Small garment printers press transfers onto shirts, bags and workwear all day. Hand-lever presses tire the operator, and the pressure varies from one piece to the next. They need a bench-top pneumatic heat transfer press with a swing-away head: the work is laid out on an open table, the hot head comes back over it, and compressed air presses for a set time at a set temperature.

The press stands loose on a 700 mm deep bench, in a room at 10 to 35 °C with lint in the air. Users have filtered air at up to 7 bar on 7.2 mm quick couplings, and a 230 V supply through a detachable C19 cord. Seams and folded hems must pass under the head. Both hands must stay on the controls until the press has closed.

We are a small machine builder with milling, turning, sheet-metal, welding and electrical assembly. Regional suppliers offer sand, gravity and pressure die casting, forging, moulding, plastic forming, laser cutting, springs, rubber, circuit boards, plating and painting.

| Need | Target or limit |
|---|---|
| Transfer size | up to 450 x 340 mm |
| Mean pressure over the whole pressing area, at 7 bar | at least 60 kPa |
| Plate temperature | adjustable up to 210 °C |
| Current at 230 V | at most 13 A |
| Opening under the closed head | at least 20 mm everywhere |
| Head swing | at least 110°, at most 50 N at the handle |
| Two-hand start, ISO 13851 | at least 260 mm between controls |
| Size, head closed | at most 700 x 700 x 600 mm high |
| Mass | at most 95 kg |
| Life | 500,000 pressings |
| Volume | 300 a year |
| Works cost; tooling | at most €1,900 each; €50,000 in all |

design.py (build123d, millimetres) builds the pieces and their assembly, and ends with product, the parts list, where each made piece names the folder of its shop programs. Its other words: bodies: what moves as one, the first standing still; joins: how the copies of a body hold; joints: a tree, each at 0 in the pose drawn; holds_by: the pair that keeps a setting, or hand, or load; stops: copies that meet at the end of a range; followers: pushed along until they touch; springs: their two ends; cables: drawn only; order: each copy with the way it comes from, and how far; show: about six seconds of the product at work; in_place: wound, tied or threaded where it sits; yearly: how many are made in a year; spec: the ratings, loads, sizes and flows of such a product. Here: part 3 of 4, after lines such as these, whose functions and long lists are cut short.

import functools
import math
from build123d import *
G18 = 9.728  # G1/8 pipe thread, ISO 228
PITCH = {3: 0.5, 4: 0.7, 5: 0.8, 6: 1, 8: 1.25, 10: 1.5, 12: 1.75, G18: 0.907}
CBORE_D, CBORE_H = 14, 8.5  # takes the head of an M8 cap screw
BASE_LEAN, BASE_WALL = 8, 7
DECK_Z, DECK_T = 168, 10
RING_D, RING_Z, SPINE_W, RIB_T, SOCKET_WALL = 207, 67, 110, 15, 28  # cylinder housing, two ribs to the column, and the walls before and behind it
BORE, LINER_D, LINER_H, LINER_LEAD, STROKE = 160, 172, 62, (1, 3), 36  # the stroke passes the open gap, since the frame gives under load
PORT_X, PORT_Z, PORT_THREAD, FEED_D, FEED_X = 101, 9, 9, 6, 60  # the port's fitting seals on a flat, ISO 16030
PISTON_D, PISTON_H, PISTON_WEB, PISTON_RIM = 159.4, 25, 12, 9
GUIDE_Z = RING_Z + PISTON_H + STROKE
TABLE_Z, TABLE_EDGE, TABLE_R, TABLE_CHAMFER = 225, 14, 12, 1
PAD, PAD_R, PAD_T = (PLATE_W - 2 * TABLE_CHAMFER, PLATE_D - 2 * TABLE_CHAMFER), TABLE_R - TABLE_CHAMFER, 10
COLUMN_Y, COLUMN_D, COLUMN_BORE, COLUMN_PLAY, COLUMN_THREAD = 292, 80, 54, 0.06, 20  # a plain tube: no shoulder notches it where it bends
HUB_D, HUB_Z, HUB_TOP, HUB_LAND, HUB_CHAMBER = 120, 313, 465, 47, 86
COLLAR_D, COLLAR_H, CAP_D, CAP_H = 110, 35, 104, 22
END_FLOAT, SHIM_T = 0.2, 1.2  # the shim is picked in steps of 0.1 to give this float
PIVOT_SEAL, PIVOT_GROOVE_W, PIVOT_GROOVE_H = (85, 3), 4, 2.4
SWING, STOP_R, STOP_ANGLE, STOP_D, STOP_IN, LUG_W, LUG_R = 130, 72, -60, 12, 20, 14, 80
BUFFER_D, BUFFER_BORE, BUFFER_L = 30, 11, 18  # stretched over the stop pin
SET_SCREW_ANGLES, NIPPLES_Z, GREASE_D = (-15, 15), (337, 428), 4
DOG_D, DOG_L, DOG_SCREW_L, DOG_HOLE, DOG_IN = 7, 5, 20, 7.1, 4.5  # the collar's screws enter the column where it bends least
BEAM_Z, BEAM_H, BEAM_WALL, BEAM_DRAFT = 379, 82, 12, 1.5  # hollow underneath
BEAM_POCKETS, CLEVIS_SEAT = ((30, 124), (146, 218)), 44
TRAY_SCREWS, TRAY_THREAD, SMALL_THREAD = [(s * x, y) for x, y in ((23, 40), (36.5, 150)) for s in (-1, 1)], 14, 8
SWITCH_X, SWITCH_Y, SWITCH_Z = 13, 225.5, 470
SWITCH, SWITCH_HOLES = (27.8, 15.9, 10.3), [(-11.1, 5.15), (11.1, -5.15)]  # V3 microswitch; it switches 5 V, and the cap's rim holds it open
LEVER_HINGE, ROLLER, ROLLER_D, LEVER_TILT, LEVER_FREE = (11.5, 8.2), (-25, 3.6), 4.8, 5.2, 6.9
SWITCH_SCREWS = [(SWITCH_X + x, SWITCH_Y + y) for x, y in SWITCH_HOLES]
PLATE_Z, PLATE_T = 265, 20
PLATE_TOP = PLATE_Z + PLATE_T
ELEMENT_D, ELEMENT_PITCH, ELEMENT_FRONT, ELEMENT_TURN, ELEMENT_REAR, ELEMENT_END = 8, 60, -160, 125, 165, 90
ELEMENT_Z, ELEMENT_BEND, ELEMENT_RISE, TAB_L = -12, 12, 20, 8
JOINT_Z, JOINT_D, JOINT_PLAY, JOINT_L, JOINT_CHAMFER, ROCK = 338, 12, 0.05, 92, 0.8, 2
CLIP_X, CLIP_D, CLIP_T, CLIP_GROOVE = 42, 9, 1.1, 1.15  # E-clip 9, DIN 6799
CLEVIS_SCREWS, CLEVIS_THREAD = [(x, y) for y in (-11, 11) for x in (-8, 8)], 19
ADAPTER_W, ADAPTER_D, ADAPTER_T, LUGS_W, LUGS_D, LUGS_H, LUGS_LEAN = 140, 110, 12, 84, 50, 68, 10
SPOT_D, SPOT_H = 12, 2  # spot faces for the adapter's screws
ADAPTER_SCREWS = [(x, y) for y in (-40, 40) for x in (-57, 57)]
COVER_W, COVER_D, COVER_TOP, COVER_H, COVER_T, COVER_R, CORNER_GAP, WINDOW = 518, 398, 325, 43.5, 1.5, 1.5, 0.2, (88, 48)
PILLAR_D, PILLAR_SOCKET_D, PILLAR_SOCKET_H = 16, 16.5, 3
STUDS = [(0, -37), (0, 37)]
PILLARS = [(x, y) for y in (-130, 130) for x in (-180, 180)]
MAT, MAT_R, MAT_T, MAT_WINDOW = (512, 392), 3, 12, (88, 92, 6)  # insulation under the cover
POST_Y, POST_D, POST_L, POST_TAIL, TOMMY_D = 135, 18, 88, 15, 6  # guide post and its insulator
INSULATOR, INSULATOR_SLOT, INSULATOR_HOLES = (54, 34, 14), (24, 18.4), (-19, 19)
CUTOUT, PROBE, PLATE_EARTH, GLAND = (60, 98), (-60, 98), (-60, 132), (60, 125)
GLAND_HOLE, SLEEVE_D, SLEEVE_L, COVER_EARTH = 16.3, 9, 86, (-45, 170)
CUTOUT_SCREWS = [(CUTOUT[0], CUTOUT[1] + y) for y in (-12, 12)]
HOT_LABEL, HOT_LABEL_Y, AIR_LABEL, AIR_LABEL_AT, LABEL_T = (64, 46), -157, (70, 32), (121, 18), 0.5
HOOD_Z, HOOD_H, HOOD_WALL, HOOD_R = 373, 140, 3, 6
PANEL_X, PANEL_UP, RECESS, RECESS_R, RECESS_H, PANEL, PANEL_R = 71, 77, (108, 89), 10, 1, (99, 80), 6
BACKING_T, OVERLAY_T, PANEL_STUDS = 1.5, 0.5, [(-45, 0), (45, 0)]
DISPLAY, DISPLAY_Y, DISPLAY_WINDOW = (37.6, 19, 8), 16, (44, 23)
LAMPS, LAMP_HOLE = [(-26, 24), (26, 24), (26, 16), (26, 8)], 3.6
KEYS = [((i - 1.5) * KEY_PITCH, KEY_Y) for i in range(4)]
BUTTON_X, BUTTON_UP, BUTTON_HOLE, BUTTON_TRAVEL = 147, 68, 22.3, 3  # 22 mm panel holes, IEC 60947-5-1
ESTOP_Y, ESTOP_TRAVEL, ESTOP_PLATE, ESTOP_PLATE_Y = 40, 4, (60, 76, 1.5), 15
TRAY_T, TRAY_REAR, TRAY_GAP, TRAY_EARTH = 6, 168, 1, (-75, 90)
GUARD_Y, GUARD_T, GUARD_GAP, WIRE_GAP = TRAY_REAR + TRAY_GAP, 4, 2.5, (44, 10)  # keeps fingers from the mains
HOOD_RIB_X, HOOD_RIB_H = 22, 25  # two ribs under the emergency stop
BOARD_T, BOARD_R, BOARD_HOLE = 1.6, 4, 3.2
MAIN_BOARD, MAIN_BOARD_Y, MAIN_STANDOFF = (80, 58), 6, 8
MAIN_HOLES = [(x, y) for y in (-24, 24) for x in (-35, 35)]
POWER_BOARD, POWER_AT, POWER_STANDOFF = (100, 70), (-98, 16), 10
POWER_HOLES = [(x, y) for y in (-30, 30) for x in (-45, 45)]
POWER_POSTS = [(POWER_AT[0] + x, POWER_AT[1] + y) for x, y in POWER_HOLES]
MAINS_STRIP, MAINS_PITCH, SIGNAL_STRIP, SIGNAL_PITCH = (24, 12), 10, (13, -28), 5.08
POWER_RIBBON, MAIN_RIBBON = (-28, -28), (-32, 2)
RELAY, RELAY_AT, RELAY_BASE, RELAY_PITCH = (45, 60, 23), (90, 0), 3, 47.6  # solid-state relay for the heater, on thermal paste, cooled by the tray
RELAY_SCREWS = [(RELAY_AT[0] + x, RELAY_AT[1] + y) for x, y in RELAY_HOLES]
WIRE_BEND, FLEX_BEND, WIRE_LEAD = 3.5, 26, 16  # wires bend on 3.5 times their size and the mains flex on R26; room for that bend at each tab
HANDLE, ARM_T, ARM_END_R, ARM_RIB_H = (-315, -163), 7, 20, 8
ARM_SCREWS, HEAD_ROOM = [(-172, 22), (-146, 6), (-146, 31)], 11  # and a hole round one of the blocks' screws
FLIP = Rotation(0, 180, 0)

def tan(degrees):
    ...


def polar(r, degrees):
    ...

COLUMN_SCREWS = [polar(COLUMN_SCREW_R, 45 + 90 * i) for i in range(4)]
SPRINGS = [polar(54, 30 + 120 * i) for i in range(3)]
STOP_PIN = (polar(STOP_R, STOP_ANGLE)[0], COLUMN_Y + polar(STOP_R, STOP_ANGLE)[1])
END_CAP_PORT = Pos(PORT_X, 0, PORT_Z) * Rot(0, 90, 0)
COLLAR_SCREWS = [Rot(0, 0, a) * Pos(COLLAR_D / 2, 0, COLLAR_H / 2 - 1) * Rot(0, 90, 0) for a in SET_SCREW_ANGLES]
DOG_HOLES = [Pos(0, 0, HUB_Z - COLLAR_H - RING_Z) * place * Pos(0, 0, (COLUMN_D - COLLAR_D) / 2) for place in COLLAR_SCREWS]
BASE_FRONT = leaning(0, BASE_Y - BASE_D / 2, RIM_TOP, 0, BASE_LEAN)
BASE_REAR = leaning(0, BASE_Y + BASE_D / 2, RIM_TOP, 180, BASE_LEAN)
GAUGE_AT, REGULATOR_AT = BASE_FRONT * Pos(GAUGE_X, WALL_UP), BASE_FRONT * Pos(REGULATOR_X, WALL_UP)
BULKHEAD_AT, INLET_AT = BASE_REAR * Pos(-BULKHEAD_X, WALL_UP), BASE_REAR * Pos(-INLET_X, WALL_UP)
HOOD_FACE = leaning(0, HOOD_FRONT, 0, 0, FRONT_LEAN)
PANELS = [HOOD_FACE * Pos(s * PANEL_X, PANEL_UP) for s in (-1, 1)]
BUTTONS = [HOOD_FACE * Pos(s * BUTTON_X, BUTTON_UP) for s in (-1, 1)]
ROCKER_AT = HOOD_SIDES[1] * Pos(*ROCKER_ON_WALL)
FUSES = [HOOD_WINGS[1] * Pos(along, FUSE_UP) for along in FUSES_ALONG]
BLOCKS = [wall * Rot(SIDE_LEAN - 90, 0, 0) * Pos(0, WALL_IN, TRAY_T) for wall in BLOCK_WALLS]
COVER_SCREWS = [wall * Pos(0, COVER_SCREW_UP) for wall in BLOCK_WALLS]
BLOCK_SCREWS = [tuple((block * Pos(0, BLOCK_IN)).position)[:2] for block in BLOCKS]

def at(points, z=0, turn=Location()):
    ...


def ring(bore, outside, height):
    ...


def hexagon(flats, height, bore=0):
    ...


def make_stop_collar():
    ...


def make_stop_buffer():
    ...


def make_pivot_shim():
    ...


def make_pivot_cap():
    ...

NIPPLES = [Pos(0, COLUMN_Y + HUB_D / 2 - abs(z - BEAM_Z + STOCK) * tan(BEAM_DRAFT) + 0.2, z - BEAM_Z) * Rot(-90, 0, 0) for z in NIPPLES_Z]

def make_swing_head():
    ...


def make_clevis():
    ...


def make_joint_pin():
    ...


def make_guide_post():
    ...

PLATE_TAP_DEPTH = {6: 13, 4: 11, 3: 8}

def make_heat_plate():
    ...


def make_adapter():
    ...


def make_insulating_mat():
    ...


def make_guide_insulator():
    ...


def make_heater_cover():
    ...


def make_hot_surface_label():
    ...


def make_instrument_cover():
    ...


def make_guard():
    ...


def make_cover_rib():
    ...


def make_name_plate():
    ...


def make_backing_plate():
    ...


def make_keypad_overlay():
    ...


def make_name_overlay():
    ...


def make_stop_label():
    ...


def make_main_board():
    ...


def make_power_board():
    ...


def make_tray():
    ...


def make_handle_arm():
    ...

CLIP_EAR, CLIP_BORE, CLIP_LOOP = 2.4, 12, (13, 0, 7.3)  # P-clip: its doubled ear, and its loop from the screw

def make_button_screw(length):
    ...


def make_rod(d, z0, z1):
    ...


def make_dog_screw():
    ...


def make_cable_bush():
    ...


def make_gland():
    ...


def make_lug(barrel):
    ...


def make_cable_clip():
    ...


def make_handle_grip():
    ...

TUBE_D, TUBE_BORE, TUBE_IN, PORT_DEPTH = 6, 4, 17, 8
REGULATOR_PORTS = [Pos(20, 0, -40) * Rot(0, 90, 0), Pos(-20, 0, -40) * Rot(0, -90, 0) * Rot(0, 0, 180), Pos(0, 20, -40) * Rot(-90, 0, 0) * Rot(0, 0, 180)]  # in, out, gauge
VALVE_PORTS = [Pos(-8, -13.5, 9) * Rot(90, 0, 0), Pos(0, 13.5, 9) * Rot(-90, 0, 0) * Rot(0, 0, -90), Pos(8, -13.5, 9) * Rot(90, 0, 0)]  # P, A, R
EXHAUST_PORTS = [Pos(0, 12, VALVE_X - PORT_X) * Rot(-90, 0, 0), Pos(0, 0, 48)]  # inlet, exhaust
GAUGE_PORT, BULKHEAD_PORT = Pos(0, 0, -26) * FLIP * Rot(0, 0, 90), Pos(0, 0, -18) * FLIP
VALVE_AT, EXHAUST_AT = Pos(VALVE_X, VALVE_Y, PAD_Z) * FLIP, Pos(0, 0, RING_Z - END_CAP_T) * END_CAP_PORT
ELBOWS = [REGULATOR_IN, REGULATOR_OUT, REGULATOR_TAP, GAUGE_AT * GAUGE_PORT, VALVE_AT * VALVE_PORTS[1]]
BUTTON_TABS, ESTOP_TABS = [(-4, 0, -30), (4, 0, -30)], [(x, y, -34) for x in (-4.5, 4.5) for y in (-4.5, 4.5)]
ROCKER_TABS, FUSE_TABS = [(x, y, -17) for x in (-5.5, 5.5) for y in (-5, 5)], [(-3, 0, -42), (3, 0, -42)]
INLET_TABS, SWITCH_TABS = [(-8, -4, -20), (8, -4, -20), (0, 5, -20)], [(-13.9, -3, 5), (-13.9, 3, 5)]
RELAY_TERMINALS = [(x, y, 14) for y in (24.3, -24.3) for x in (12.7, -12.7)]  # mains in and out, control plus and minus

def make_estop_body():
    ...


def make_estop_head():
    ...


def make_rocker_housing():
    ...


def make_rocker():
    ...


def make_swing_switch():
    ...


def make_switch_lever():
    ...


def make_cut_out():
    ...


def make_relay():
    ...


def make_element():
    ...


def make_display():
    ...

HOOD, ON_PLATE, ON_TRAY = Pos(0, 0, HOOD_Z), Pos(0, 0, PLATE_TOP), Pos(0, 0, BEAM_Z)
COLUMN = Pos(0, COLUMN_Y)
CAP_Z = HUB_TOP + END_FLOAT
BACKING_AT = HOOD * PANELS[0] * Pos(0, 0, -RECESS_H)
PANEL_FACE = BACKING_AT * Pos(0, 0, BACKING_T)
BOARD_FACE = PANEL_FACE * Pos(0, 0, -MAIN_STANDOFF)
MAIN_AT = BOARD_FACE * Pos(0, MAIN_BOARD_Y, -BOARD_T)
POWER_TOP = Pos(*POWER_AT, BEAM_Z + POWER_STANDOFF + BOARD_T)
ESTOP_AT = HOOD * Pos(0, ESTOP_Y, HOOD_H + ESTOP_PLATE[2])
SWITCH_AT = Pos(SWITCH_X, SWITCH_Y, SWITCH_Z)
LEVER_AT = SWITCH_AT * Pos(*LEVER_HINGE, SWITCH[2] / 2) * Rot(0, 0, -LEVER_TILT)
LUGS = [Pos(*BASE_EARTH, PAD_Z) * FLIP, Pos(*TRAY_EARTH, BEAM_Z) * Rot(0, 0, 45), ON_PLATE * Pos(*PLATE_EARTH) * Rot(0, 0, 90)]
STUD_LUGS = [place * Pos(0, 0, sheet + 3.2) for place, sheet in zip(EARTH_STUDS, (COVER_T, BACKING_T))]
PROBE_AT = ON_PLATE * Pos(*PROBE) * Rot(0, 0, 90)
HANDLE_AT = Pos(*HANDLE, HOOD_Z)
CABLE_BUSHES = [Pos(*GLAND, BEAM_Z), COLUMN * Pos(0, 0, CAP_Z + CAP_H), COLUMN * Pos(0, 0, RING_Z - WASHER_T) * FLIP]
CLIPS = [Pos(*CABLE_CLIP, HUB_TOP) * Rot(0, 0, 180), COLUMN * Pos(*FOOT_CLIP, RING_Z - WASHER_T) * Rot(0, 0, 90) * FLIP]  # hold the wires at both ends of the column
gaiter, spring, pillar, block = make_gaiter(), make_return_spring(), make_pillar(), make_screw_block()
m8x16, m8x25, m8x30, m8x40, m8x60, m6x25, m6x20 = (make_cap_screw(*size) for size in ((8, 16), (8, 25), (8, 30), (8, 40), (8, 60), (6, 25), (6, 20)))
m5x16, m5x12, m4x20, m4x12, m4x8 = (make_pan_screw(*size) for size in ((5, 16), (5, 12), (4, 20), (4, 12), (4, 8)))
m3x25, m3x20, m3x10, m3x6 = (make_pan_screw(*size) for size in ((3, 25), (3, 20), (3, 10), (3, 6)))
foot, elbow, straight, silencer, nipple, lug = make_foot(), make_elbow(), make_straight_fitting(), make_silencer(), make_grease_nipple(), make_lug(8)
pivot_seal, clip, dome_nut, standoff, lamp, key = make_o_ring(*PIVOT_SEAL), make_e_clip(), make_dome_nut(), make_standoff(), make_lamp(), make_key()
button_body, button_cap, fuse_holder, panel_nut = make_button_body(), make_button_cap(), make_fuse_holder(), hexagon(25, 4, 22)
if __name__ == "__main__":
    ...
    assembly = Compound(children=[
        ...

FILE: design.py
        COLUMN * Location((0, 0, HUB_Z - COLLAR_H)) * make_stop_collar(),  # Stop collar-1

        *[COLUMN * Pos(0, 0, RING_Z) * place * Pos(0, 0, DOG_SCREW_L - DOG_IN - 0.03) * make_dog_screw() for place in DOG_HOLES],  # Collar screw
        *[COLUMN * Location((0, 0, z)) * pivot_seal for z in (HUB_Z - PIVOT_GROOVE_H / 2, HUB_TOP + PIVOT_GROOVE_H / 2)],  # Pivot O-ring
        COLUMN * Location((0, 0, CAP_Z - SHIM_T)) * make_pivot_shim(),  # Pivot shim-1
        COLUMN * Location((0, 0, CAP_Z)) * make_pivot_cap(),  # Pivot cap-1
        *[COLUMN * place * m8x30 for place in at(COLUMN_SCREWS, CAP_Z + CAP_H - CBORE_H)],  # Cap screw
        ON_TRAY * make_swing_head(),  # Swing head-1
        Location((*STOP_PIN, HUB_Z - STOP_IN)) * make_rod(STOP_D, 0, 2 * STOP_IN),  # Stop pin-1
        Location((*STOP_PIN, HUB_Z - BUFFER_L - 1)) * make_stop_buffer(),  # Stop buffer-1
        *[ON_TRAY * place * nipple for place in NIPPLES],  # Grease nipple
        SWITCH_AT * make_swing_switch(),  # Swing switch-1
        LEVER_AT * make_switch_lever(),  # Swing switch lever-1
        *[place * ring(3.2, 6, SWITCH_Z - HUB_TOP) for place in at(SWITCH_SCREWS, HUB_TOP)],  # Switch spacer
        *[place * m3x20 for place in at(SWITCH_SCREWS, SWITCH_Z + SWITCH[2])],  # Switch screw
        *[place * make_cable_clip() for place in CLIPS],  # Cable clip
        *[place * Location((0, 0, CLIP_EAR)) * m4x8 for place in CLIPS],  # Cable clip screw
        Location((0, 0, JOINT_Z)) * make_clevis(),  # Clevis-1

        *[place * m8x60 for place in at(CLEVIS_SCREWS, BEAM_Z + CLEVIS_SEAT)],  # Clevis screw
        Location((0, POST_Y, BEAM_Z)) * make_guide_post(),  # Guide post-1
        Location((0, 0, JOINT_Z), (0, 90, 0)) * make_joint_pin(),  # Joint pin-1
        *[Location((x, 0, JOINT_Z), (0, 90, 0)) * clip for x in (-CLIP_X - CLIP_T, CLIP_X)],  # Pin clip
        ON_PLATE * make_heat_plate(),  # Heat plate-1
        ON_PLATE * make_element(),  # Heating element-1
        ON_PLATE * make_adapter(),  # Adapter-1
        *[place * m6x20 for place in at(ADAPTER_SCREWS, PLATE_TOP + ADAPTER_T - SPOT_H)],  # Adapter screw
        Location((0, POST_Y, PLATE_TOP)) * make_guide_insulator(),  # Guide insulator-1
        *[Location((x, POST_Y, PLATE_TOP + INSULATOR[2])) * m4x20 for x in INSULATOR_HOLES],  # Insulator screw
        Location((*CUTOUT, PLATE_TOP)) * make_cut_out(),  # Thermal cut-out-1
        *[place * m3x6 for place in at(CUTOUT_SCREWS, PLATE_TOP + 0.9)],  # Cut-out screw
        PROBE_AT * make_lug(16),  # Temperature probe-1
        *[place * pillar for place in at(PILLARS + STUDS, PLATE_TOP - PILLAR_SOCKET_H)],  # Pillar
        *[place * make_rod(6, -60, 0) for place in at(STUDS, COVER_TOP + 9)],  # Cover stud
        Location((0, 0, COVER_TOP)) * make_heater_cover(),  # Heater cover-1
        Location((0, 0, COVER_TOP - COVER_T - MAT_T)) * make_insulating_mat(),  # Insulating mat-1
        *[place * ring(6.4, 15, 1.2) for place in at(STUDS, COVER_TOP)],  # Cover washer
        *[place * ring(6.4, 12, 1.6) for place in at(STUDS, COVER_TOP + 1.2)],  # Nut washer
        *[place * dome_nut for place in at(STUDS, COVER_TOP + 2.8)],  # Dome nut
        Location((*GLAND, COVER_TOP)) * make_gland(),  # Cable gland-1
        Location((*GLAND, COVER_TOP - COVER_T - 2.8)) * hexagon(19, 2.8, 16),  # Gland nut-1
        Location((*GLAND, COVER_TOP - 12)) * ring(SLEEVE_D - 2, SLEEVE_D, SLEEVE_L),  # Wire sleeve-1
        Location((0, HOT_LABEL_Y, COVER_TOP)) * make_hot_surface_label(),  # Hot surface label-1
        HOOD * make_tray(),  # Tray-1
        *[place * make_button_screw(16) for place in at(TRAY_SCREWS, HOOD_Z, FLIP)],  # Tray screw
        *[place * make_cable_bush() for place in CABLE_BUSHES],  # Cable bush
        *[place * standoff for place in at(POWER_POSTS, BEAM_Z)],  # Power board standoff
        POWER_TOP * Location((0, 0, -BOARD_T)) * make_power_board(),  # Power board-1
        *[POWER_TOP * place * m3x6 for place in at(POWER_HOLES)],  # Power board screw
        ON_TRAY * Location(RELAY_AT) * make_relay(),  # Heater relay-1
        *[place * m4x8 for place in at(RELAY_SCREWS, BEAM_Z + RELAY_BASE)],  # Relay screw
        HOOD * make_handle_arm(),  # Handle arm-1
        *[place * ring(6.1, 11.8, 1.6) for place in at(ARM_SCREWS, HOOD_Z - ARM_T, FLIP)],  # Arm washer
        *[place * make_button_screw(16) for place in at(ARM_SCREWS, HOOD_Z - ARM_T - 1.6, FLIP)],  # Arm screw
        HANDLE_AT * make_rod(12, -14, 57.5),  # Handle stud-1
        HANDLE_AT * hexagon(18, 6, 12),  # Handle nut-1
        HANDLE_AT * Location((0, 0, 7.5)) * make_handle_grip(),  # Handle-1
        HOOD * make_instrument_cover(),  # Instrument cover-1
        HOOD * Location((0, GUARD_Y + GUARD_T, 0), (90, 0, 0)) * make_guard(),  # Guard-1
        *[HOOD * Pos(s * HOOD_RIB_X - GUARD_T / 2, 0) * Plane.YZ.location * make_cover_rib() for s in (-1, 1)],  # Cover rib
        *[HOOD * place * block for place in BLOCKS],  # Screw block
        *[place * m5x16 for place in at(BLOCK_SCREWS, HOOD_Z, FLIP)],  # Block screw
        *[HOOD * place * m4x12 for place in COVER_SCREWS],  # Cover screw
        BACKING_AT * make_backing_plate(),  # Backing plate-1
        *[PANEL_FACE * place * make_rod(3, 0, 10) for place in at(PANEL_STUDS, 0, FLIP)],  # Panel stud
        *[HOOD * PANELS[0] * place * hexagon(5.5, 2.4, 3) for place in at(PANEL_STUDS, -HOOD_WALL, FLIP)],  # Panel stud nut
        *[PANEL_FACE * Pos(0, MAIN_BOARD_Y) * place * ring(3, 4.2, MAIN_STANDOFF) for place in at(MAIN_HOLES, 0, FLIP)],  # Main board standoff
        MAIN_AT * make_main_board(),  # Main board-1
        *[MAIN_AT * place * m3x6 for place in at(MAIN_HOLES, 0, FLIP)],  # Main board screw
        BOARD_FACE * Location((0, DISPLAY_Y)) * make_display(),  # Display-1
        *[BOARD_FACE * place * lamp for place in at(LAMPS)],  # Lamp
        *[BOARD_FACE * place * key for place in at(KEYS)],  # Key
        PANEL_FACE * make_keypad_overlay(),  # Keypad overlay-1
        HOOD * PANELS[1] * Location((0, 0, -RECESS_H)) * make_name_plate(),  # Name plate-1
        HOOD * PANELS[1] * Location((0, 0, BACKING_T - RECESS_H)) * make_name_overlay(),  # Name overlay-1
        *[HOOD * place * button_body for place in BUTTONS],  # Start button body
        *[HOOD * place * button_cap for place in BUTTONS],  # Start button
        HOOD * Location((0, ESTOP_Y, HOOD_H)) * make_stop_label(),  # Emergency stop label-1
        ESTOP_AT * make_estop_body(),  # Emergency stop body-1
        ESTOP_AT * make_estop_head(),  # Emergency stop-1
        *[HOOD * place * Location((0, 0, -HOOD_WALL - 4)) * panel_nut for place in BUTTONS + [Pos(0, ESTOP_Y, HOOD_H)]],  # Button nut
        HOOD * ROCKER_AT * make_rocker_housing(),  # Mains switch-1
        HOOD * ROCKER_AT * Location((0, 0, 0.5)) * make_rocker(),  # Mains switch rocker-1
        *[HOOD * place * fuse_holder for place in FUSES],  # Fuse holder
        *[HOOD * place * Location((0, 0, -HOOD_WALL - 3)) * hexagon(17, 3, 14) for place in FUSES],  # Fuse holder nut
    ])


# ---------------------------------------------------------------- product

def xyz(place, *offset):
    return [round(v, 3) for v in (place * Pos(*offset or (0, 0, 0))).position]


def outward(place, sign=1):
    return [round(sign * v, 6) for v in Plane(place).z_dir]


def copies(name, last=1, first=1):
    return [f"{name}-{i}" for i in range(first, last + 1)]


def made(name, material, finish, **more):
    return {name: {"folder": name.lower().replace(" ", "_").replace("-", "_"), "material": material, "finish": finish, **more}}


def bought(name, what, finish=None, material=None, grams=None, **more):
    return {name: {"bought": what, **{k: v for k, v in (("finish", finish), ("material", material), ("grams", grams)) if v}, **more}}


def thread(male, d, z0, z1, place=Location(), pitch=None):
    return {"male": male, "d": d, "pitch": pitch or PITCH.get(d, 1.5), "from": xyz(place, 0, 0, z0), "to": xyz(place, 0, 0, z1)}


def ports(places):
    return [thread(False, G18, 0, -PORT_DEPTH, place) for place in places]


def put(names, way, travel=40):
    return {"put": names if isinstance(names, list) else copies(names), "from": way, "travel": travel}


def first(name):
    return {"put": copies(name)}


def group(name, way, travel, *steps):
    return [{"group": name, "steps": list(steps)}, put(["@" + name], way, travel)]


def bend(corner, before, after, radius):
    """Points and headings along the arc that rounds a corner."""
    angle = before.get_angle(after)
    reach, steps = radius * tan(angle / 2), math.ceil(angle / 45)
    arc = Edge.make_tangent_arc(corner - before * reach, before, corner + after * reach)
    return [(arc @ (i / steps), arc % (i / steps)) for i in range(steps + 1)]


def wire(finish, d, *runs):
    """A wire through runs of (body, corner, corner, ...), bent round each corner; a fourth number gives that bend its own radius."""
    bodies, corners, radii = zip(*[(run[0], Vector(x, y, z), max([WIRE_BEND * d, *r])) for run in runs for x, y, z, *r in run[1:]])
    ways = [(b - a).normalized() for a, b in zip(corners, corners[1:])]
    stops = [[(corners[0], ways[0])], *map(bend, corners[1:], ways, ways[1:], radii[1:]), [(corners[-1], ways[-1])]]
    return {"d": d, "finish": finish if " " in finish else finish + " plastic",
            "through": [[body, [round(v, 2) for v in point], [round(v, 3) for v in way]] for body, stop in zip(bodies, stops) for point, way in stop]}


def tab(place, root):
    """The tip of a tab, and a corner clear of it."""
    return [xyz(place * Pos(*root), 0, 0, -out) for out in (TAB_L, TAB_L + WIRE_LEAD)]


def through_the_guard(x):
    return [(x, GUARD_Y + y, BEAM_Z + BEAM_H + 3) for y in (10, -10)]


def up_the_column(side):
    """From under the base to inside the guard, so far beside the middle of both cable clips; it twists along the column as the head swings."""
    top, foot = (place * Pos(*CLIP_LOOP) * Pos(side, 0) for place in CLIPS)
    (x0, y0, z0), (x1, y1, z1) = foot.position, top.position
    return (("frame", (x0 - 30, y0, z0 + 1), (8, y0, z0 - 2, FLEX_BEND)),
            ("head", (-side, COLUMN_Y, 529, FLEX_BEND), (x1, y1 + 11, z1, FLEX_BEND), (x1, y1 - 11, z1, FLEX_BEND),
             (-16 - side, GUARD_Y + 8, 464.5, FLEX_BEND), (-16 - side, GUARD_Y - 14, 463)))


def over_the_beam(x, y):
    return (x - 45, y + 95, 465), (x + 35, y + 115, 465)


def down_to_plate(x, y, *ends):
    """Through the sleeve, from the tray's bush to the heater cover's gland."""
    gx, gy = GLAND[0] + x, GLAND[1] + y
    return ("head", (gx, gy, 410)), ("plate", (gx, gy, COVER_TOP - 20), *ends)


Z_UP, Z_DOWN = [0, 0, 1], [0, 0, -1]
FRONT_OUT, FRONT_IN, REAR_OUT, REAR_IN = outward(BASE_FRONT), outward(BASE_FRONT, -1), outward(BASE_REAR), outward(BASE_REAR, -1)
FACE_OUT, FACE_IN = outward(HOOD_FACE), outward(HOOD_FACE, -1)
PAINT, ZINC, BLACK = "#d9dcdf paint", "zinc steel", "black plastic"
BUTTON_NAME, ESTOP_NAME = "plastic panel push button M22, momentary, 1 NO, 30 mm bezel", "emergency stop M22, 40 mm head, twist release, 2 NC, 16 A 250 V"
ROCKER_NAME, SWITCH_NAME = "lit snap-in rocker switch, 2-pole, 16 A 250 V", "V3 microswitch with a roller lever, NC, 5 A 250 V"
GAUGE_NAME, REGULATOR_NAME = "panel pressure gauge 40, 0 to 10 bar, G1/8", "panel air regulator G1/8, 0.5 to 7 bar, relieving, locking knob"
HANDLE_NAME, FOOT_NAME = "cylindrical handle 33 x 88 with M12 stud", "rubber foot 50 x 20 with a steel bush for an M8 screw, 150 kg"
MAINS_FLEX, VALVE_LEAD = up_the_column(-1.9), up_the_column(4.1)
BOARD_L, BOARD_N = ([xyz(POWER_TOP, MAINS_STRIP[0] + s * MAINS_PITCH / 2, MAINS_STRIP[1], z) for z in (36, 18)] for s in (1, -1))
SIGNALS = [[xyz(POWER_TOP, SIGNAL_STRIP[0] + SIGNAL_PITCH * (i - 4.5), SIGNAL_STRIP[1] + y, z) for y, z in ((-6, 26), (0, 10))] for i in range(10)]
RELAY_IN, RELAY_OUT, *RELAY_CONTROL = ([xyz(ON_TRAY * Pos(RELAY_AT) * Pos(terminal), 0, 0, z) for z in (20, 3)] for terminal in RELAY_TERMINALS)
CUTOUT_TABS = [[(CUTOUT[0] + x, CUTOUT[1] + y, PLATE_TOP + 13 + TAB_L + z) for y, z in ((8, 2), (0, 0))] for x in (6, -6)]
ELEMENT_TABS = [[(s * ELEMENT_PITCH / 2 + 8, ELEMENT_END + 8, PLATE_TOP + ELEMENT_RISE + 3), (s * ELEMENT_PITCH / 2, ELEMENT_END, PLATE_TOP + ELEMENT_RISE)] for s in (1, -1)]
SWITCH_ENDS = [[xyz(SWITCH_AT * Pos(root), -TAB_L, 0, 0), (-7, 212, 477 + 9 * i)] for i, root in enumerate(SWITCH_TABS)]
LUG_ENDS = [[xyz(place, 14, 0, 2.2), xyz(place, 14 + lead, 0, 2.2 + lead / 3)] for place, lead in zip(LUGS + STUD_LUGS, (WIRE_LEAD, WIRE_LEAD, WIRE_LEAD, 7, WIRE_LEAD))]

RIBBON_ENDS = [xyz(MAIN_AT, *MAIN_RIBBON, -z) for z in (6, 32)] + [xyz(POWER_TOP, *POWER_RIBBON, z) for z in (24, 9)]

PIECES = [  # the A356 castings but the heat plate are heat treated to T6 before they are machined
    made("Base", "aluminium A356", PAINT),
    made("Bottom plate", "galvanised steel DX51D", ZINC),
    made("Outrigger cross", "structural steel S355", ZINC),
    made("Cylinder liner", "aluminium 6061-T6", "dark grey anodised aluminium"),
    made("End cap", "aluminium 6061-T6", "aluminium", threads=[thread(False, G18, 0, -PORT_THREAD, END_CAP_PORT)]),
    made("Piston", "aluminium A356", "aluminium"),
    made("Spigot", "steel C45", "steel"),
    made("Anti-rotation pin", "steel C45", "steel"),
    made("Return spring", "spring steel", "blackened steel"),  # wire EN 10270-1 DH
    made("Table", "aluminium A356", "aluminium"),
    made("Pad", "silicone", "#6b6f73 rubber"),
    made("Gaiter", "foam", "dark grey foam"),
    made("Column", "steel C45", "blackened steel"),
    made("Column washer", "structural steel S355", ZINC),
    made("Stop collar", "mild steel S235", ZINC, threads=[thread(False, 10, 0, (COLUMN_D - COLLAR_D) / 2, place) for place in COLLAR_SCREWS]),
    made("Stop buffer", "TPU", "black rubber"),
    made("Pivot shim", "stainless steel 304", "stainless steel"),
    made("Pivot cap", "mild steel S235", ZINC),
    made("Swing head", "ductile iron", PAINT, threads=[thread(False, 10, 0, -POST_TAIL - 3, Pos(0, POST_Y) * FLIP)]),
    made("Clevis", "stainless steel 303", "stainless steel"),  # a poor conductor: it keeps the plate's heat from the tray and the instrument cover
    made("Joint pin", "alloy steel 42CrMo4", "blackened steel"),
    made("Guide post", "steel C45", ZINC, threads=[thread(True, 10, 3, POST_TAIL)]),
    made("Heat plate", "aluminium A356", "#45484c paint", threads=[thread(False, 6, 0, -PLATE_TAP_DEPTH[6], place) for place in at(STUDS)]),
    made("Insulating mat", "felt", "white felt"),
    made("Adapter", "ductile iron", ZINC),
    made("Guide insulator", "PTFE", "white plastic"),
    made("Pillar", "PTFE", "white plastic"),
    made("Heater cover", "steel DC01", PAINT),
    made("Hot surface label", "aluminium 1050-H14", "aluminium"),
    made("Pressure label", "aluminium 1050-H14", "aluminium"),
    made("Tray", "mild steel S235", ZINC),
    made("Handle arm", "aluminium A356", PAINT, threads=[thread(False, 12, 0, -ARM_T - ARM_RIB_H, Pos(*HANDLE))]),
    made("Instrument cover", "ABS V0", "#e6e8ea plastic"),
    made("Screw block", "aluminium 6061-T6", "aluminium"),
    made("Guard", "ABS V0", "#e6e8ea plastic"),
    made("Cover rib", "ABS V0", "#e6e8ea plastic"),
    made("Backing plate", "aluminium 5052-H32", "aluminium"),
    made("Name plate", "aluminium 5052-H32", "aluminium"),
    made("Keypad overlay", "PET", "#8a9097 plastic"),
    made("Name overlay", "PET", "#8a9097 plastic"),
    made("Emergency stop label", "ABS", "yellow plastic"),
    made("Main board", "FR4", "green plastic"),
    made("Power board", "FR4", "green plastic"),

    *[bought(name, what) for name, what in {
        "Outrigger screw": "ISO4762 M8x40", "Foot screw": "ISO4762 M8x16",
        "End cap screw": "ISO4762 M8x30", "Cap screw": "ISO4762 M8x30", "Column screw": "ISO4762 M8x25", "Clevis screw": "ISO4762 M8x60",
        "Table screw": "ISO4762 M6x25", "Adapter screw": "ISO4762 M6x20", "Piston screw": "ISO7380 M6x20",
        "Tray screw": "ISO7380 M6x16", "Arm screw": "ISO7380 M6x16", "Bottom screw": "ISO7045 M5x12",
        "Insulator screw": "ISO7045 M4x20", "Block screw": "ISO7045 M5x16", "Lug screw": "ISO7045 M4x8",
        "Cable clip screw": "ISO7045 M4x8", "Relay screw": "ISO7045 M4x8", "Valve screw": "ISO7045 M3x25",
        "Switch screw": "ISO7045 M3x20", "Inlet screw": "ISO7045 M3x10", "Cut-out screw": "ISO7045 M3x6", "Power board screw": "ISO7045 M3x6",
        "Main board screw": "ISO7045 M3x6", "Cover screw": "ISO7045 M4x12", "Cover stud": "ROD M6x60", "Dome nut": "DIN1587 M6",
        "Nut washer": "ISO7089 M6", "Pin nut": "ISO7040 M10", "Handle nut": "ISO4035 M12", "Panel stud nut": "ISO4032 M3",
        "Earth stud": "STUD M4x12", "Earth nut": "ISO4032 M4", "Panel stud": "STUD M3x10", "Main board standoff": "STANDOFF M3x8", "Pin clip": "DIN6799 9",
        "Piston O-ring": "ORING 150x5", "End cap O-ring": "ORING 162x2.5", "Pivot O-ring": "ORING 85x3"}.items()],
    bought("Collar screw", "dog-point set screw M10 x 20, ISO 4028, 45H", "blackened steel", "alloy steel 42CrMo4", 9, threads=[thread(True, 10, 0, DOG_L - DOG_SCREW_L)]),
    bought("Column dowel", "hardened dowel pin 4 m6 x 20, steel, ISO 8734", "steel", "bearing steel 100Cr6", 2),
    bought("Stop pin", "hardened dowel pin 12 m6 x 40, steel, ISO 8734", "steel", "bearing steel 100Cr6", 35),
    bought("Arm washer", "spring lock washer M6, DIN 127 B, 6.1 x 11.8 x 1.6", ZINC, "spring steel", 0.9),
    bought("Cover washer", "plain washer 6.4 x 15 x 1.2", ZINC, "zinc steel", 1.4),
    bought("Lock washer", "spring lock washer M4, DIN 127 B, 4.1 x 7.6 x 0.9", ZINC, "spring steel", 0.2),
    bought("Cable clip", "nylon P-clip 12 mm, 10 wide, M4, black", BLACK, "PA6", 1),
    bought("Outrigger spacer", "steel spacer 9 x 24 x 8", ZINC, "zinc steel", 24),
    bought("Foot", FOOT_NAME, "black rubber", "rubber NR", 39),
    bought("Foot bush", FOOT_NAME, ZINC, "zinc steel", 12),
    bought("Guide band", "piston guide tape 9.7 x 1.5, polyester fabric composite, 495 long", "blue plastic", "PET", 9, flexible=True),
    bought("Bonded seal", "bonded seal washer M6, 6.7 x 11 x 1, steel with an NBR lip", ZINC, "zinc steel", 0.4),
    bought("Guide bush", "wrapped composite bush 50 x 55 x 40", "tin-plated steel", "mild steel strip with sintered bronze and PTFE lining", 124),
    bought("Pin bush", "sintered bronze bush 16 x 22 x 16", "bronze", "sintered bronze SINT-A50, oil-soaked", 19),
    bought("Grease nipple", "straight grease nipple, 1/8 BSP", ZINC, "zinc steel", 6, threads=[thread(True, G18, 0, -5.5)]),
    bought("Handle", HANDLE_NAME, BLACK, "bakelite", 90),
    bought("Handle stud", HANDLE_NAME, ZINC, "zinc steel", 60, threads=[thread(True, 12, -14, 7)]),
    bought("Bulkhead plug", "bulkhead quick-coupling plug 7.2, M16x1.5, G1/8 inside", "brass", "brass", 40, threads=[thread(True, 16, 0, -18), *ports([BULKHEAD_PORT])]),
    bought("Bulkhead nut", "brass lock nut M16x1.5 x 5", "brass", "brass", 9, threads=[thread(False, 16, 0, 5)]),
    bought("Regulator", REGULATOR_NAME, "aluminium", "aluminium", 160, threads=[thread(True, 30, -BASE_WALL, 7.5), *ports(REGULATOR_PORTS)]),
    bought("Regulator knob", REGULATOR_NAME, BLACK, "acetal (POM)", 15),
    bought("Regulator ring", "panel ring nut M30x1.5", "aluminium", "aluminium", 6, threads=[thread(False, 30, 0, 7)]),
    bought("Gauge", GAUGE_NAME, "stainless steel", "stainless steel 304", 60, threads=[thread(True, 36, 0, -26), *ports([GAUGE_PORT])]),
    bought("Gauge pointer", GAUGE_NAME, "black paint", "aluminium", 0.1),
    bought("Gauge window", GAUGE_NAME, "clear", "PC", 1),
    bought("Gauge nut", "panel lock nut M36x1.5", BLACK, "PA6", 4, threads=[thread(False, 36, 0, 6)]),
    bought("Solenoid valve", "3/2 air solenoid valve G1/8, closed at rest, 8 bar, coil 12 V DC 3 W", "aluminium", "aluminium", 106, threads=ports(VALVE_PORTS)),
    bought("Quick-exhaust valve", "quick-exhaust valve G1/8, 10 bar", "aluminium", "aluminium", 45, threads=[thread(True, G18, 0, -7), *ports(EXHAUST_PORTS)]),
    bought("Silencer", "sintered air silencer G1/8", "bronze", "sintered bronze", 6, threads=[thread(True, G18, 0, -6)]),
    bought("Push-in elbow", "push-in elbow G1/8, 6 mm tube, swivelling, 10 bar", "nickel", "brass", 13, threads=[thread(True, G18, 0, -6)]),
    bought("Push-in fitting", "push-in pneumatic fitting G1/8, 6 mm tube, straight, 10 bar", "nickel", "brass", 14, threads=[thread(True, G18, 0, -6)]),
    *[bought(f"{name} tube", f"polyurethane air tube 6 x 4, 10 bar, {length} long", "blue plastic", "TPU", round(length / 55, 1), flexible=True, tube=TUBE_D)
      for name, length in (("Supply", 460), ("Feed", 290), ("Gauge", 90), ("Cylinder", 200))],
    bought("Mains inlet", "IEC 60320 C20 mains inlet, 16 A 250 V, screwed", BLACK, "PA6", 18),
    bought("Earth lug", "nickel-plated ring terminal M4 for the earth wire, 340 C", "nickel", "copper", 1),
    bought("Heating element", "sheathed heating element 230 V 2500 W, 8 mm, serpentine, for casting in", "stainless steel", "stainless steel 304", 600),
    bought("Heater relay", "solid-state relay 25 A, 24 to 380 V AC, control 3 to 32 V DC", BLACK, "PBT-GF30", 103),
    bought("Thermal cut-out", "ceramic bimetal thermal cut-out 235 C, opens when hot, 16 A 250 V", "white ceramic", "steatite ceramic", 8),
    bought("Temperature probe", "Pt1000 temperature sensor on an M4 lug, PTFE leads, 260 C", "nickel", "stainless steel 304", 3),
    bought("Cable gland", "brass cable gland M16 x 1.5, cable 5 to 9 mm, with silicone seal", "nickel", "brass", 25, threads=[thread(True, 16, 0, -6)]),
    bought("Gland nut", "brass lock nut M16x1.5 x 2.8", "nickel", "brass", 2, threads=[thread(False, 16, 0, 2.8)]),
    bought("Wire sleeve", "silicone insulating sleeve 9 x 7, 86 long, 250 C", "grey rubber", "silicone", 2.6),
    bought("Cable bush", "ribbed nylon push-in cable bush, 24 mm hole, 19 mm bore", BLACK, "PA6", 1.8),
    bought("Switch spacer", "nylon spacer 3.2 x 6 x 5", "white plastic", "PA6", 0.1),
    bought("Swing switch", SWITCH_NAME, BLACK, "PBT-GF30", 6),
    bought("Swing switch lever", SWITCH_NAME, "stainless steel", "stainless steel 304", 1),
    bought("Power board standoff", "brass board pillar M3, 10 high, with a 6 mm stud", "brass", "brass", 2,
           threads=[thread(True, 3, 0, -TRAY_T), thread(False, 3, POWER_STANDOFF, POWER_STANDOFF - 7)]),
    bought("Display", "three-digit 14 mm LED display, red, common cathode", "#5a1512 plastic", "PC", 6),
    bought("Lamp", "red 3 mm LED on a spacer", "red plastic", "PC", 0.2),
    bought("Key", "12 mm tact switch with a square cap", "white plastic", "PA6", 1.5),
    bought("Start button body", BUTTON_NAME, "light grey plastic", "PA6", 15, threads=[thread(True, 22, 0, -30)]),
    bought("Start button", BUTTON_NAME, "white plastic", "PC", 4),
    bought("Emergency stop body", ESTOP_NAME, BLACK, "PA6", 35, threads=[thread(True, 22, 0, -34)]),
    bought("Emergency stop", ESTOP_NAME, "red plastic", "PA6", 12),
    bought("Button nut", "panel lock nut M22x1.5", "grey plastic", "PA6", 2, threads=[thread(False, 22, 0, 4)]),
    bought("Mains switch", ROCKER_NAME, BLACK, "PA6", 11),
    bought("Mains switch rocker", ROCKER_NAME, "green plastic", "PC", 4),
    bought("Fuse holder", "panel fuse holder with a 6.3 x 32 fuse, 12.5 A FF, 250 V", BLACK, "bakelite", 14, threads=[thread(True, 14, 0, -42, pitch=1)]),
    bought("Fuse holder nut", "panel lock nut M14x1", BLACK, "PA6", 1, threads=[thread(False, 14, 0, 3, pitch=1)]),
]

HEAD = {"Swing head": 1, "Stop pin": 1, "Stop buffer": 1, "Grease nipple": 2, "Swing switch": 1, "Switch spacer": 2, "Switch screw": 2, "Cable clip": 1,
        "Cable clip screw": 1, "Clevis": 1, "Clevis screw": 4, "Guide post": 1, "Heater relay": 1, "Relay screw": 2,
        "Tray": 1, "Tray screw": 4, "Cable bush": 1, "Guard": 1, "Cover rib": 2, "Arm washer": 3,
        "Power board standoff": 4, "Power board": 1, "Power board screw": 4, "Handle arm": 1, "Arm screw": 3,
        "Handle stud": 1, "Handle nut": 1, "Handle": 1, "Instrument cover": 1, "Screw block": 4, "Block screw": 4, "Cover screw": 4, "Backing plate": 1, "Panel stud": 2,
        "Panel stud nut": 2, "Main board standoff": 4, "Main board": 1, "Main board screw": 4, "Display": 1, "Lamp": 4, "Key": 4, "Keypad overlay": 1,
        "Name plate": 1, "Name overlay": 1, "Start button body": 2, "Emergency stop label": 1, "Emergency stop body": 1, "Button nut": 3, "Mains switch": 1,
        "Fuse holder": 2, "Fuse holder nut": 2}
PLATE = {"Heat plate": 1, "Heating element": 1, "Insulating mat": 1, "Adapter": 1, "Adapter screw": 4, "Guide insulator": 1,
         "Insulator screw": 2, "Thermal cut-out": 1, "Cut-out screw": 2, "Temperature probe": 1, "Pillar": 6, "Cover stud": 2,
         "Heater cover": 1, "Cover washer": 2, "Nut washer": 2, "Dome nut": 2, "Cable gland": 1, "Gland nut": 1, "Hot surface label": 1,
         "Joint pin": 1, "Pin clip": 2, "Wire sleeve": 1, "Earth stud": 1, "Earth nut": 2}
TABLE = {"Piston": 1, "Piston O-ring": 1, "Guide band": 1, "Pin bush": 1, "Spigot": 1, "Bonded seal": 4, "Piston screw": 4, "Table": 1, "Table screw": 4, "Pad": 1}
OPEN_GAP = PLATE_Z - TABLE_Z - PAD_T
FORCE = round(0.7 * math.pi / 4 * BORE ** 2)  # at 7 bar

product = {
    "name": "Pneumatic swing-away heat transfer press",
    "yearly": 300,
    "pieces": {name: piece for entry in PIECES for name, piece in entry.items()},
    "bodies": {
        "frame": ["Base-1"],
        "head": [c for item in HEAD.items() for c in copies(*item)] + ["Earth lug-2", "Lock washer-2", "Lug screw-2"]
        + ["Earth stud-2", "Earth lug-5", "Lock washer-6"] + copies("Earth nut", 4, 3),
        "plate": [c for item in PLATE.items() for c in copies(*item)] + copies("Earth lug", 4, 3) + copies("Lock washer", 5, 3) + copies("Lug screw", 4, 3),
        "table": [c for item in TABLE.items() for c in copies(*item)],
        "knob": ["Regulator knob-1"], "left button": ["Start button-1"], "right button": ["Start button-2"],
        "stop button": ["Emergency stop-1"], "rocker": ["Mains switch rocker-1"], "lever": ["Swing switch lever-1"]},
    "joins": [
        ["Guide bush-1", "Base-1", "press"], ["Pin bush-1", "Piston-1", "press"],
        ["Piston O-ring-1", "Piston-1", "press"],  # it is stretched into its groove
        ["Stop pin-1", "Swing head-1", "press"], ["Stop buffer-1", "Stop pin-1", "press"],
        ["Column dowel-1", "Base-1", "press"], ["Column dowel-2", "Column-1", "press"],
        ["Heat plate-1", "Heating element-1", "overmould"], ["Insulating mat-1", "Heater cover-1", "glue"],
        ["Pad-1", "Table-1", "glue"], ["Gaiter-1", "Base-1", "glue"], ["Gaiter-2", "Gaiter-1", "glue"],
        ["Pressure label-1", "Base-1", "glue"], ["Hot surface label-1", "Heater cover-1", "glue"],
        ["Keypad overlay-1", "Backing plate-1", "glue"], ["Name plate-1", "Instrument cover-1", "glue"], ["Name overlay-1", "Name plate-1", "glue"],
        ["Mains switch-1", "Instrument cover-1", "snap"],
        ["Wire sleeve-1", "Cable gland-1", "press"],  # the gland's nut squeezes its seal round it
        *[[c, host, "press"] for c, host in zip(copies("Cable bush", 3), ("Tray-1", "Pivot cap-1", "Column washer-1"))],
        ["Gauge pointer-1", "Gauge-1", "press"], ["Gauge window-1", "Gauge-1", "press"],
        *[[c, "Instrument cover-1", "glue"] for c in ["Guard-1"] + copies("Cover rib", 2)],
        *[[c, "Guard-1", "glue"] for c in copies("Cover rib", 2)],
        *[[c, "Backing plate-1", "press"] for c in copies("Panel stud", 2) + copies("Main board standoff", 4) + ["Earth stud-2"]],
        ["Earth stud-1", "Heater cover-1", "press"],
        *[[c, "Main board-1", "solder"] for c in ["Display-1"] + copies("Lamp", 4) + copies("Key", 4)],
        # Each tube is held by its fitting's toothed collet
        *[[f"{tube} tube-1", f"Push-in {end}", "press"] for tube, ends in (
            ("Supply", ("fitting-1", "elbow-1")), ("Feed", ("elbow-2", "fitting-2")), ("Gauge", ("elbow-3", "elbow-4")), ("Cylinder", ("elbow-5", "fitting-3"))) for end in ends]],
    "joints": [
        {"name": "swing", "type": "hinge", "on": "frame", "moves": "head", "at": [0, COLUMN_Y, HUB_Z], "axis": Z_UP, "range": [0, SWING],
         "holds_by": ["Pivot O-ring-1", "Swing head-1"]},
        {"name": "rock", "type": "hinge", "on": "head", "moves": "plate", "at": [0, 0, JOINT_Z], "axis": [1, 0, 0], "range": [-ROCK, ROCK], "holds_by": "load"},
        # The piston could go on to STROKE, and goes part of that way as frame and pad give under load
        {"name": "lift", "type": "slide", "on": "frame", "moves": "table", "at": [0, 0, GUIDE_Z], "axis": Z_UP, "range": [0, OPEN_GAP], "holds_by": "load"},
        {"name": "pressure", "type": "hinge", "on": "frame", "moves": "knob", "at": xyz(REGULATOR_AT), "axis": FRONT_IN, "range": [0, 5 * 360],
         "holds_by": ["Regulator knob-1", "Regulator-1"]},
        *[{"name": f"{side} start", "type": "slide", "on": "head", "moves": f"{side} button", "at": xyz(HOOD * place), "axis": FACE_IN, "range": [0, BUTTON_TRAVEL]}
          for side, place in zip(("left", "right"), BUTTONS)],
        {"name": "emergency stop", "type": "slide", "on": "head", "moves": "stop button", "at": xyz(ESTOP_AT), "axis": Z_DOWN, "range": [0, ESTOP_TRAVEL],
         "holds_by": ["Emergency stop-1", "Emergency stop body-1"]},
        {"name": "mains", "type": "hinge", "on": "head", "moves": "rocker", "at": xyz(HOOD * ROCKER_AT, 0, 0, 0.5), "axis": [0, 1, 0], "range": [0, 16],
         "holds_by": ["Mains switch rocker-1", "Mains switch-1"]},
        {"name": "home switch", "type": "hinge", "on": "head", "moves": "lever", "at": xyz(LEVER_AT), "axis": Z_UP, "range": [round(LEVER_TILT - LEVER_FREE, 1), LEVER_TILT]}],
    "followers": [{"joint": "home switch", "between": ["Swing switch lever-1", "Pivot cap-1"], "toward": -1}],
    "stops": [
        *[{"joint": "swing", "at": angle, "between": ["Stop buffer-1", "Stop collar-1"]} for angle in (0, SWING)],
        *[{"joint": "rock", "at": angle, "between": ["Adapter-1", "Clevis-1"]} for angle in (-ROCK, ROCK)],
        {"joint": "lift", "at": 0, "between": ["Piston-1", "End cap-1"]},
        {"joint": "lift", "at": OPEN_GAP, "between": ["Pad-1", "Heat plate-1"]}],
    "springs": [{"copy": name, "from": ["table", [x, y, RING_Z + PISTON_WEB]], "to": ["frame", [x, y, DECK_Z - DECK_T]]}
                for name, (x, y) in zip(copies("Return spring", 3), SPRINGS)],
    "cables": [
        # Sheaths of the three-core mains flex and of the valve's lead, from the base to inside the guard
        wire("black rubber", 8.2, *MAINS_FLEX), wire("grey", 3.8, *VALVE_LEAD),
        # Mains: inlet, emergency stop, switch, fuse and power board, in live and in neutral
        *[run for i, (colour, terminal) in enumerate((("brown", BOARD_L), ("blue", BOARD_N))) for run in (
            wire(colour, 3, ("frame", *tab(INLET_AT, INLET_TABS[i]), (-110, 297 + 4 * i, 65)), *MAINS_FLEX, ("head", *tab(ESTOP_AT, ESTOP_TABS[2 * i + 1])[::-1])),
            wire(colour, 3, ("head", *tab(ESTOP_AT, ESTOP_TABS[2 * i]), (100, 20 + 8 * i, 425), *tab(HOOD * ROCKER_AT, ROCKER_TABS[2 * i + 1])[::-1])),
            wire(colour, 3, ("head", *tab(HOOD * ROCKER_AT, ROCKER_TABS[2 * i]), *tab(HOOD * FUSES[i], FUSE_TABS[0])[::-1])),
            wire(colour, 3, ("head", *tab(HOOD * FUSES[i], FUSE_TABS[1]), (40, 62 + 6 * i, 450), (-40, 62 + 6 * i, 450), *terminal)))],
        # Heater, with the relay and the cut-out in the live side
        wire("brown", 3, ("head", *tab(HOOD * FUSES[0], FUSE_TABS[1]), *RELAY_IN)),
        wire("white PTFE", 2.2, ("head", *RELAY_OUT[::-1], (58, 70, 417)), *down_to_plate(1.2, -1.6, *CUTOUT_TABS[0])),
        wire("white PTFE", 2.2, ("plate", CUTOUT_TABS[1][1], *ELEMENT_TABS[0])),
        wire("white PTFE", 2.2, ("head", *tab(HOOD * FUSES[1], FUSE_TABS[1]), (52, 88, 427)), *down_to_plate(-1.2, -1.6, (35, 114, 304), (-10, 108, 305), *ELEMENT_TABS[1])),
        # Earth: inlet, base, head, heat plate, heater cover and keypad
        wire("green", 3, ("frame", *tab(INLET_AT, INLET_TABS[2]), (-145, 285, 130), *LUG_ENDS[0][::-1])),

        wire("green", 3, ("frame", *LUG_ENDS[0], (-120, 275, 95), (-110, 291, 63)), *MAINS_FLEX, ("head", (-52, 128, 457), *LUG_ENDS[1][::-1])),
        wire("green PTFE", 2.2, ("head", *LUG_ENDS[1], *over_the_beam(2.2, 2.2)), *down_to_plate(1.4, 1.2, (45, 170, 304), (-40, 172, 301), *LUG_ENDS[2][::-1])),
        wire("green PTFE", 2.2, ("plate", *LUG_ENDS[2], (-42, 166, 295), (-45, 148, 299), *LUG_ENDS[3][::-1])),
        wire("green", 3, ("head", *LUG_ENDS[1], (-42, 70, 425), (-40, -5, 425), *LUG_ENDS[4][::-1])),
        # Valve coil, relay's control, probe, start buttons, swing switch and ribbon
        *[wire("grey", 1.4, ("frame", xyz(VALVE_AT, 44 + 6 * i, 38, 9), (80, 215, 125), (65, 212, 55), (-62, 222, 53), (-95, 265, 51)), *VALVE_LEAD, ("head", (-50, 100, 460), *SIGNALS[6 + i]))
          for i in range(2)],
        *[wire(colour, 1.6, ("head", *SIGNALS[8 + i][::-1], (-20, -16 + 3 * i, 439), (40, -16 + 3 * i, 439), *RELAY_CONTROL[i])) for i, colour in enumerate(("red", "black"))],
        *[wire("white PTFE", 1.2, ("head", *SIGNALS[4 + i][::-1], *over_the_beam(1.4 * i - 3, 2.2)), *down_to_plate(-2.2 + 1.3 * i, 1.2, (35, 110, 305), (-40, 110, 304), (-58, 126, 302), *[xyz(PROBE_AT, x, i - 0.5, z) for x, z in ((27, 3), (22, 2.2))])) for i in range(2)],
        *[wire("yellow", 1.6, ("head", *tab(HOOD * BUTTONS[0], BUTTON_TABS[i]), *SIGNALS[i])) for i in range(2)],
        wire("orange", 1.6, ("head", *tab(HOOD * BUTTONS[1], BUTTON_TABS[0]), (30, 5, 445), (-40, 5, 445), *SIGNALS[3])),
        wire("orange", 1.6, ("head", *tab(HOOD * BUTTONS[1], BUTTON_TABS[1]), (45, 95, 470), *through_the_guard(16)[::-1], *SWITCH_ENDS[0][::-1])),
        wire("orange", 1.6, ("head", *SWITCH_ENDS[1], *through_the_guard(10), (-45, 80, 470), *SIGNALS[2])),
        wire("grey", 5, ("head", *RIBBON_ENDS))],
    "order": [  # the heater is hung and wired before the instrument cover goes on
        first("Base"), put("Guide bush", Z_UP), put("Column", Z_UP, 110), put(copies("Column dowel", 2), Z_DOWN), put("Column washer", Z_DOWN), put(copies("Column screw", 6), Z_DOWN),
        put(["Cable bush-3"], Z_DOWN), put(["Cable clip-2"], Z_DOWN), put(["Cable clip screw-2"], Z_DOWN),
        put("Anti-rotation pin", Z_DOWN, 150), put("Pin nut", Z_UP), put("Cylinder liner", Z_DOWN, 100), put(copies("Return spring", 3), Z_DOWN, 130),

        *group("piston", Z_DOWN, 175, first("Piston"), put("Pin bush", Z_UP), put("Spigot", Z_UP), put(copies("Bonded seal", 4), Z_DOWN), put(copies("Piston screw", 4), Z_DOWN),
               put("Piston O-ring", Z_DOWN), {"put": ["Guide band-1"], "in_place": "wound"}),
        *group("end cap", Z_DOWN, 40, first("End cap"), put("End cap O-ring", Z_UP), put("Quick-exhaust valve", [1, 0, 0]),
               put(["Silencer-2"], [1, 0, 0]), put(["Push-in fitting-3"], [0, 1, 0])),
        put(copies("End cap screw", 8), Z_DOWN, 55),
        put(["Gauge-1", "Gauge pointer-1", "Gauge window-1"], FRONT_OUT), put("Gauge nut", FRONT_IN, 22), put(["Push-in elbow-4"], FRONT_IN, 8),
        {"group": "regulator", "steps": [{"put": ["Regulator-1", "Regulator knob-1"]}, *[put([f"Push-in elbow-{i + 1}"], outward(ELBOWS[i])) for i in (0, 2)]]},
        {"put": ["@regulator"], "path": [[55 * v for v in FRONT_IN], [0, 0, -130]]}, put("Regulator ring", FRONT_OUT, 45), put(["Push-in elbow-2"], outward(ELBOWS[1]), 8),
        *group("valve", Z_DOWN, 120, first("Solenoid valve"), put(["Push-in fitting-2", "Silencer-1"], [0, -1, 0]), put(["Push-in elbow-5"], [0, 1, 0])),
        put(copies("Valve screw", 2), Z_DOWN),
        put("Bulkhead plug", REAR_OUT), put("Bulkhead nut", REAR_IN, 15), put(["Push-in fitting-1"], REAR_IN, 10),
        *[{"put": [f"{name} tube-1"], "in_place": "threaded"} for name in ("Gauge", "Feed", "Cylinder", "Supply")],
        put("Mains inlet", REAR_OUT), put(copies("Inlet screw", 2), REAR_OUT), put(["Earth lug-1"], Z_DOWN), put(["Lock washer-1"], Z_DOWN), put(["Lug screw-1"], Z_DOWN),
        put("Bottom plate", Z_DOWN), put(copies("Bottom screw", 2), Z_DOWN), put(copies("Outrigger spacer", 4), Z_DOWN), put("Outrigger cross", Z_DOWN),
        *[put([f"Foot-{i}", f"Foot bush-{i}"], Z_DOWN) for i in range(1, 5)], put(copies("Outrigger screw", 4), Z_DOWN, 70), put(copies("Foot screw", 2), Z_DOWN),
        put("Pressure label", FRONT_OUT, 5), put(["Gaiter-1"], Z_UP), put(["Gaiter-2"], Z_UP), put("Table", Z_UP), put(copies("Table screw", 4), Z_UP),
        put("Stop collar", Z_UP, 195), *[put([f"Collar screw-{i + 1}"], [*polar(1, a), 0], 20) for i, a in enumerate(SET_SCREW_ANGLES)], put(["Pivot O-ring-1"], Z_UP, 160),
        *group("head", Z_UP, 180, first("Swing head"), put("Stop pin", Z_DOWN), put("Stop buffer", Z_DOWN), put(copies("Grease nipple", 2), [0, 1, 0]),
               put("Clevis", Z_DOWN), put(copies("Clevis screw", 4), Z_UP, 80),
               put("Tray", Z_DOWN, 70), put(copies("Tray screw", 4), Z_DOWN), put("Guide post", Z_DOWN), put("Cable bush", Z_UP, 20),
               put(copies("Screw block", 4), Z_UP), put(copies("Block screw", 4), Z_DOWN), put("Handle arm", Z_DOWN), put(copies("Arm washer", 3), Z_DOWN), put(copies("Arm screw", 3), Z_DOWN)),
        put("Pivot shim", Z_UP), put(["Pivot O-ring-2"], Z_UP), *group("cap", Z_UP, 30, first("Pivot cap"), put(["Cable bush-2"], Z_UP)), put(copies("Cap screw", 4), Z_UP),
        put(copies("Switch spacer", 2), Z_UP), put(["Swing switch-1", "Swing switch lever-1"], Z_UP), put(copies("Switch screw", 2), Z_UP),
        put("Cable clip", Z_UP), put("Cable clip screw", Z_UP), put(["Earth lug-2"], Z_UP), put(["Lock washer-2"], Z_UP), put(["Lug screw-2"], Z_UP),
        put(copies("Power board standoff", 4), Z_UP), put("Power board", Z_UP), put(copies("Power board screw", 4), Z_UP),
        put("Heater relay", Z_UP), put(copies("Relay screw", 2), Z_UP),
        {"group": "heater", "steps": [
            first("Heating element"), put("Heat plate", Z_DOWN),
            put("Adapter", Z_UP), put(copies("Adapter screw", 4), Z_UP), put("Guide insulator", Z_UP), put(copies("Insulator screw", 2), Z_UP),
            put("Thermal cut-out", Z_UP), put(copies("Cut-out screw", 2), Z_UP), put(["Temperature probe-1", "Earth lug-3"], Z_UP),
            put(copies("Lock washer", 4, 3), Z_UP), put(copies("Lug screw", 4, 3), Z_UP), put(copies("Cover stud", 2), Z_UP), put(copies("Pillar", 6), Z_UP, 55),
            *group("heater cover", Z_UP, 75, first("Heater cover"), put("Cable gland", Z_UP), put("Gland nut", Z_DOWN), put("Wire sleeve", Z_UP),
                   put("Earth stud", Z_UP), *[put([c], Z_DOWN, 12) for c in ("Earth nut-1", "Earth lug-4", "Lock washer-5", "Earth nut-2")],
                   put("Insulating mat", Z_DOWN, 50), put("Hot surface label", Z_UP)),
            put(copies("Cover washer", 2), Z_UP), put(copies("Nut washer", 2), Z_UP), put(copies("Dome nut", 2), Z_UP)]},
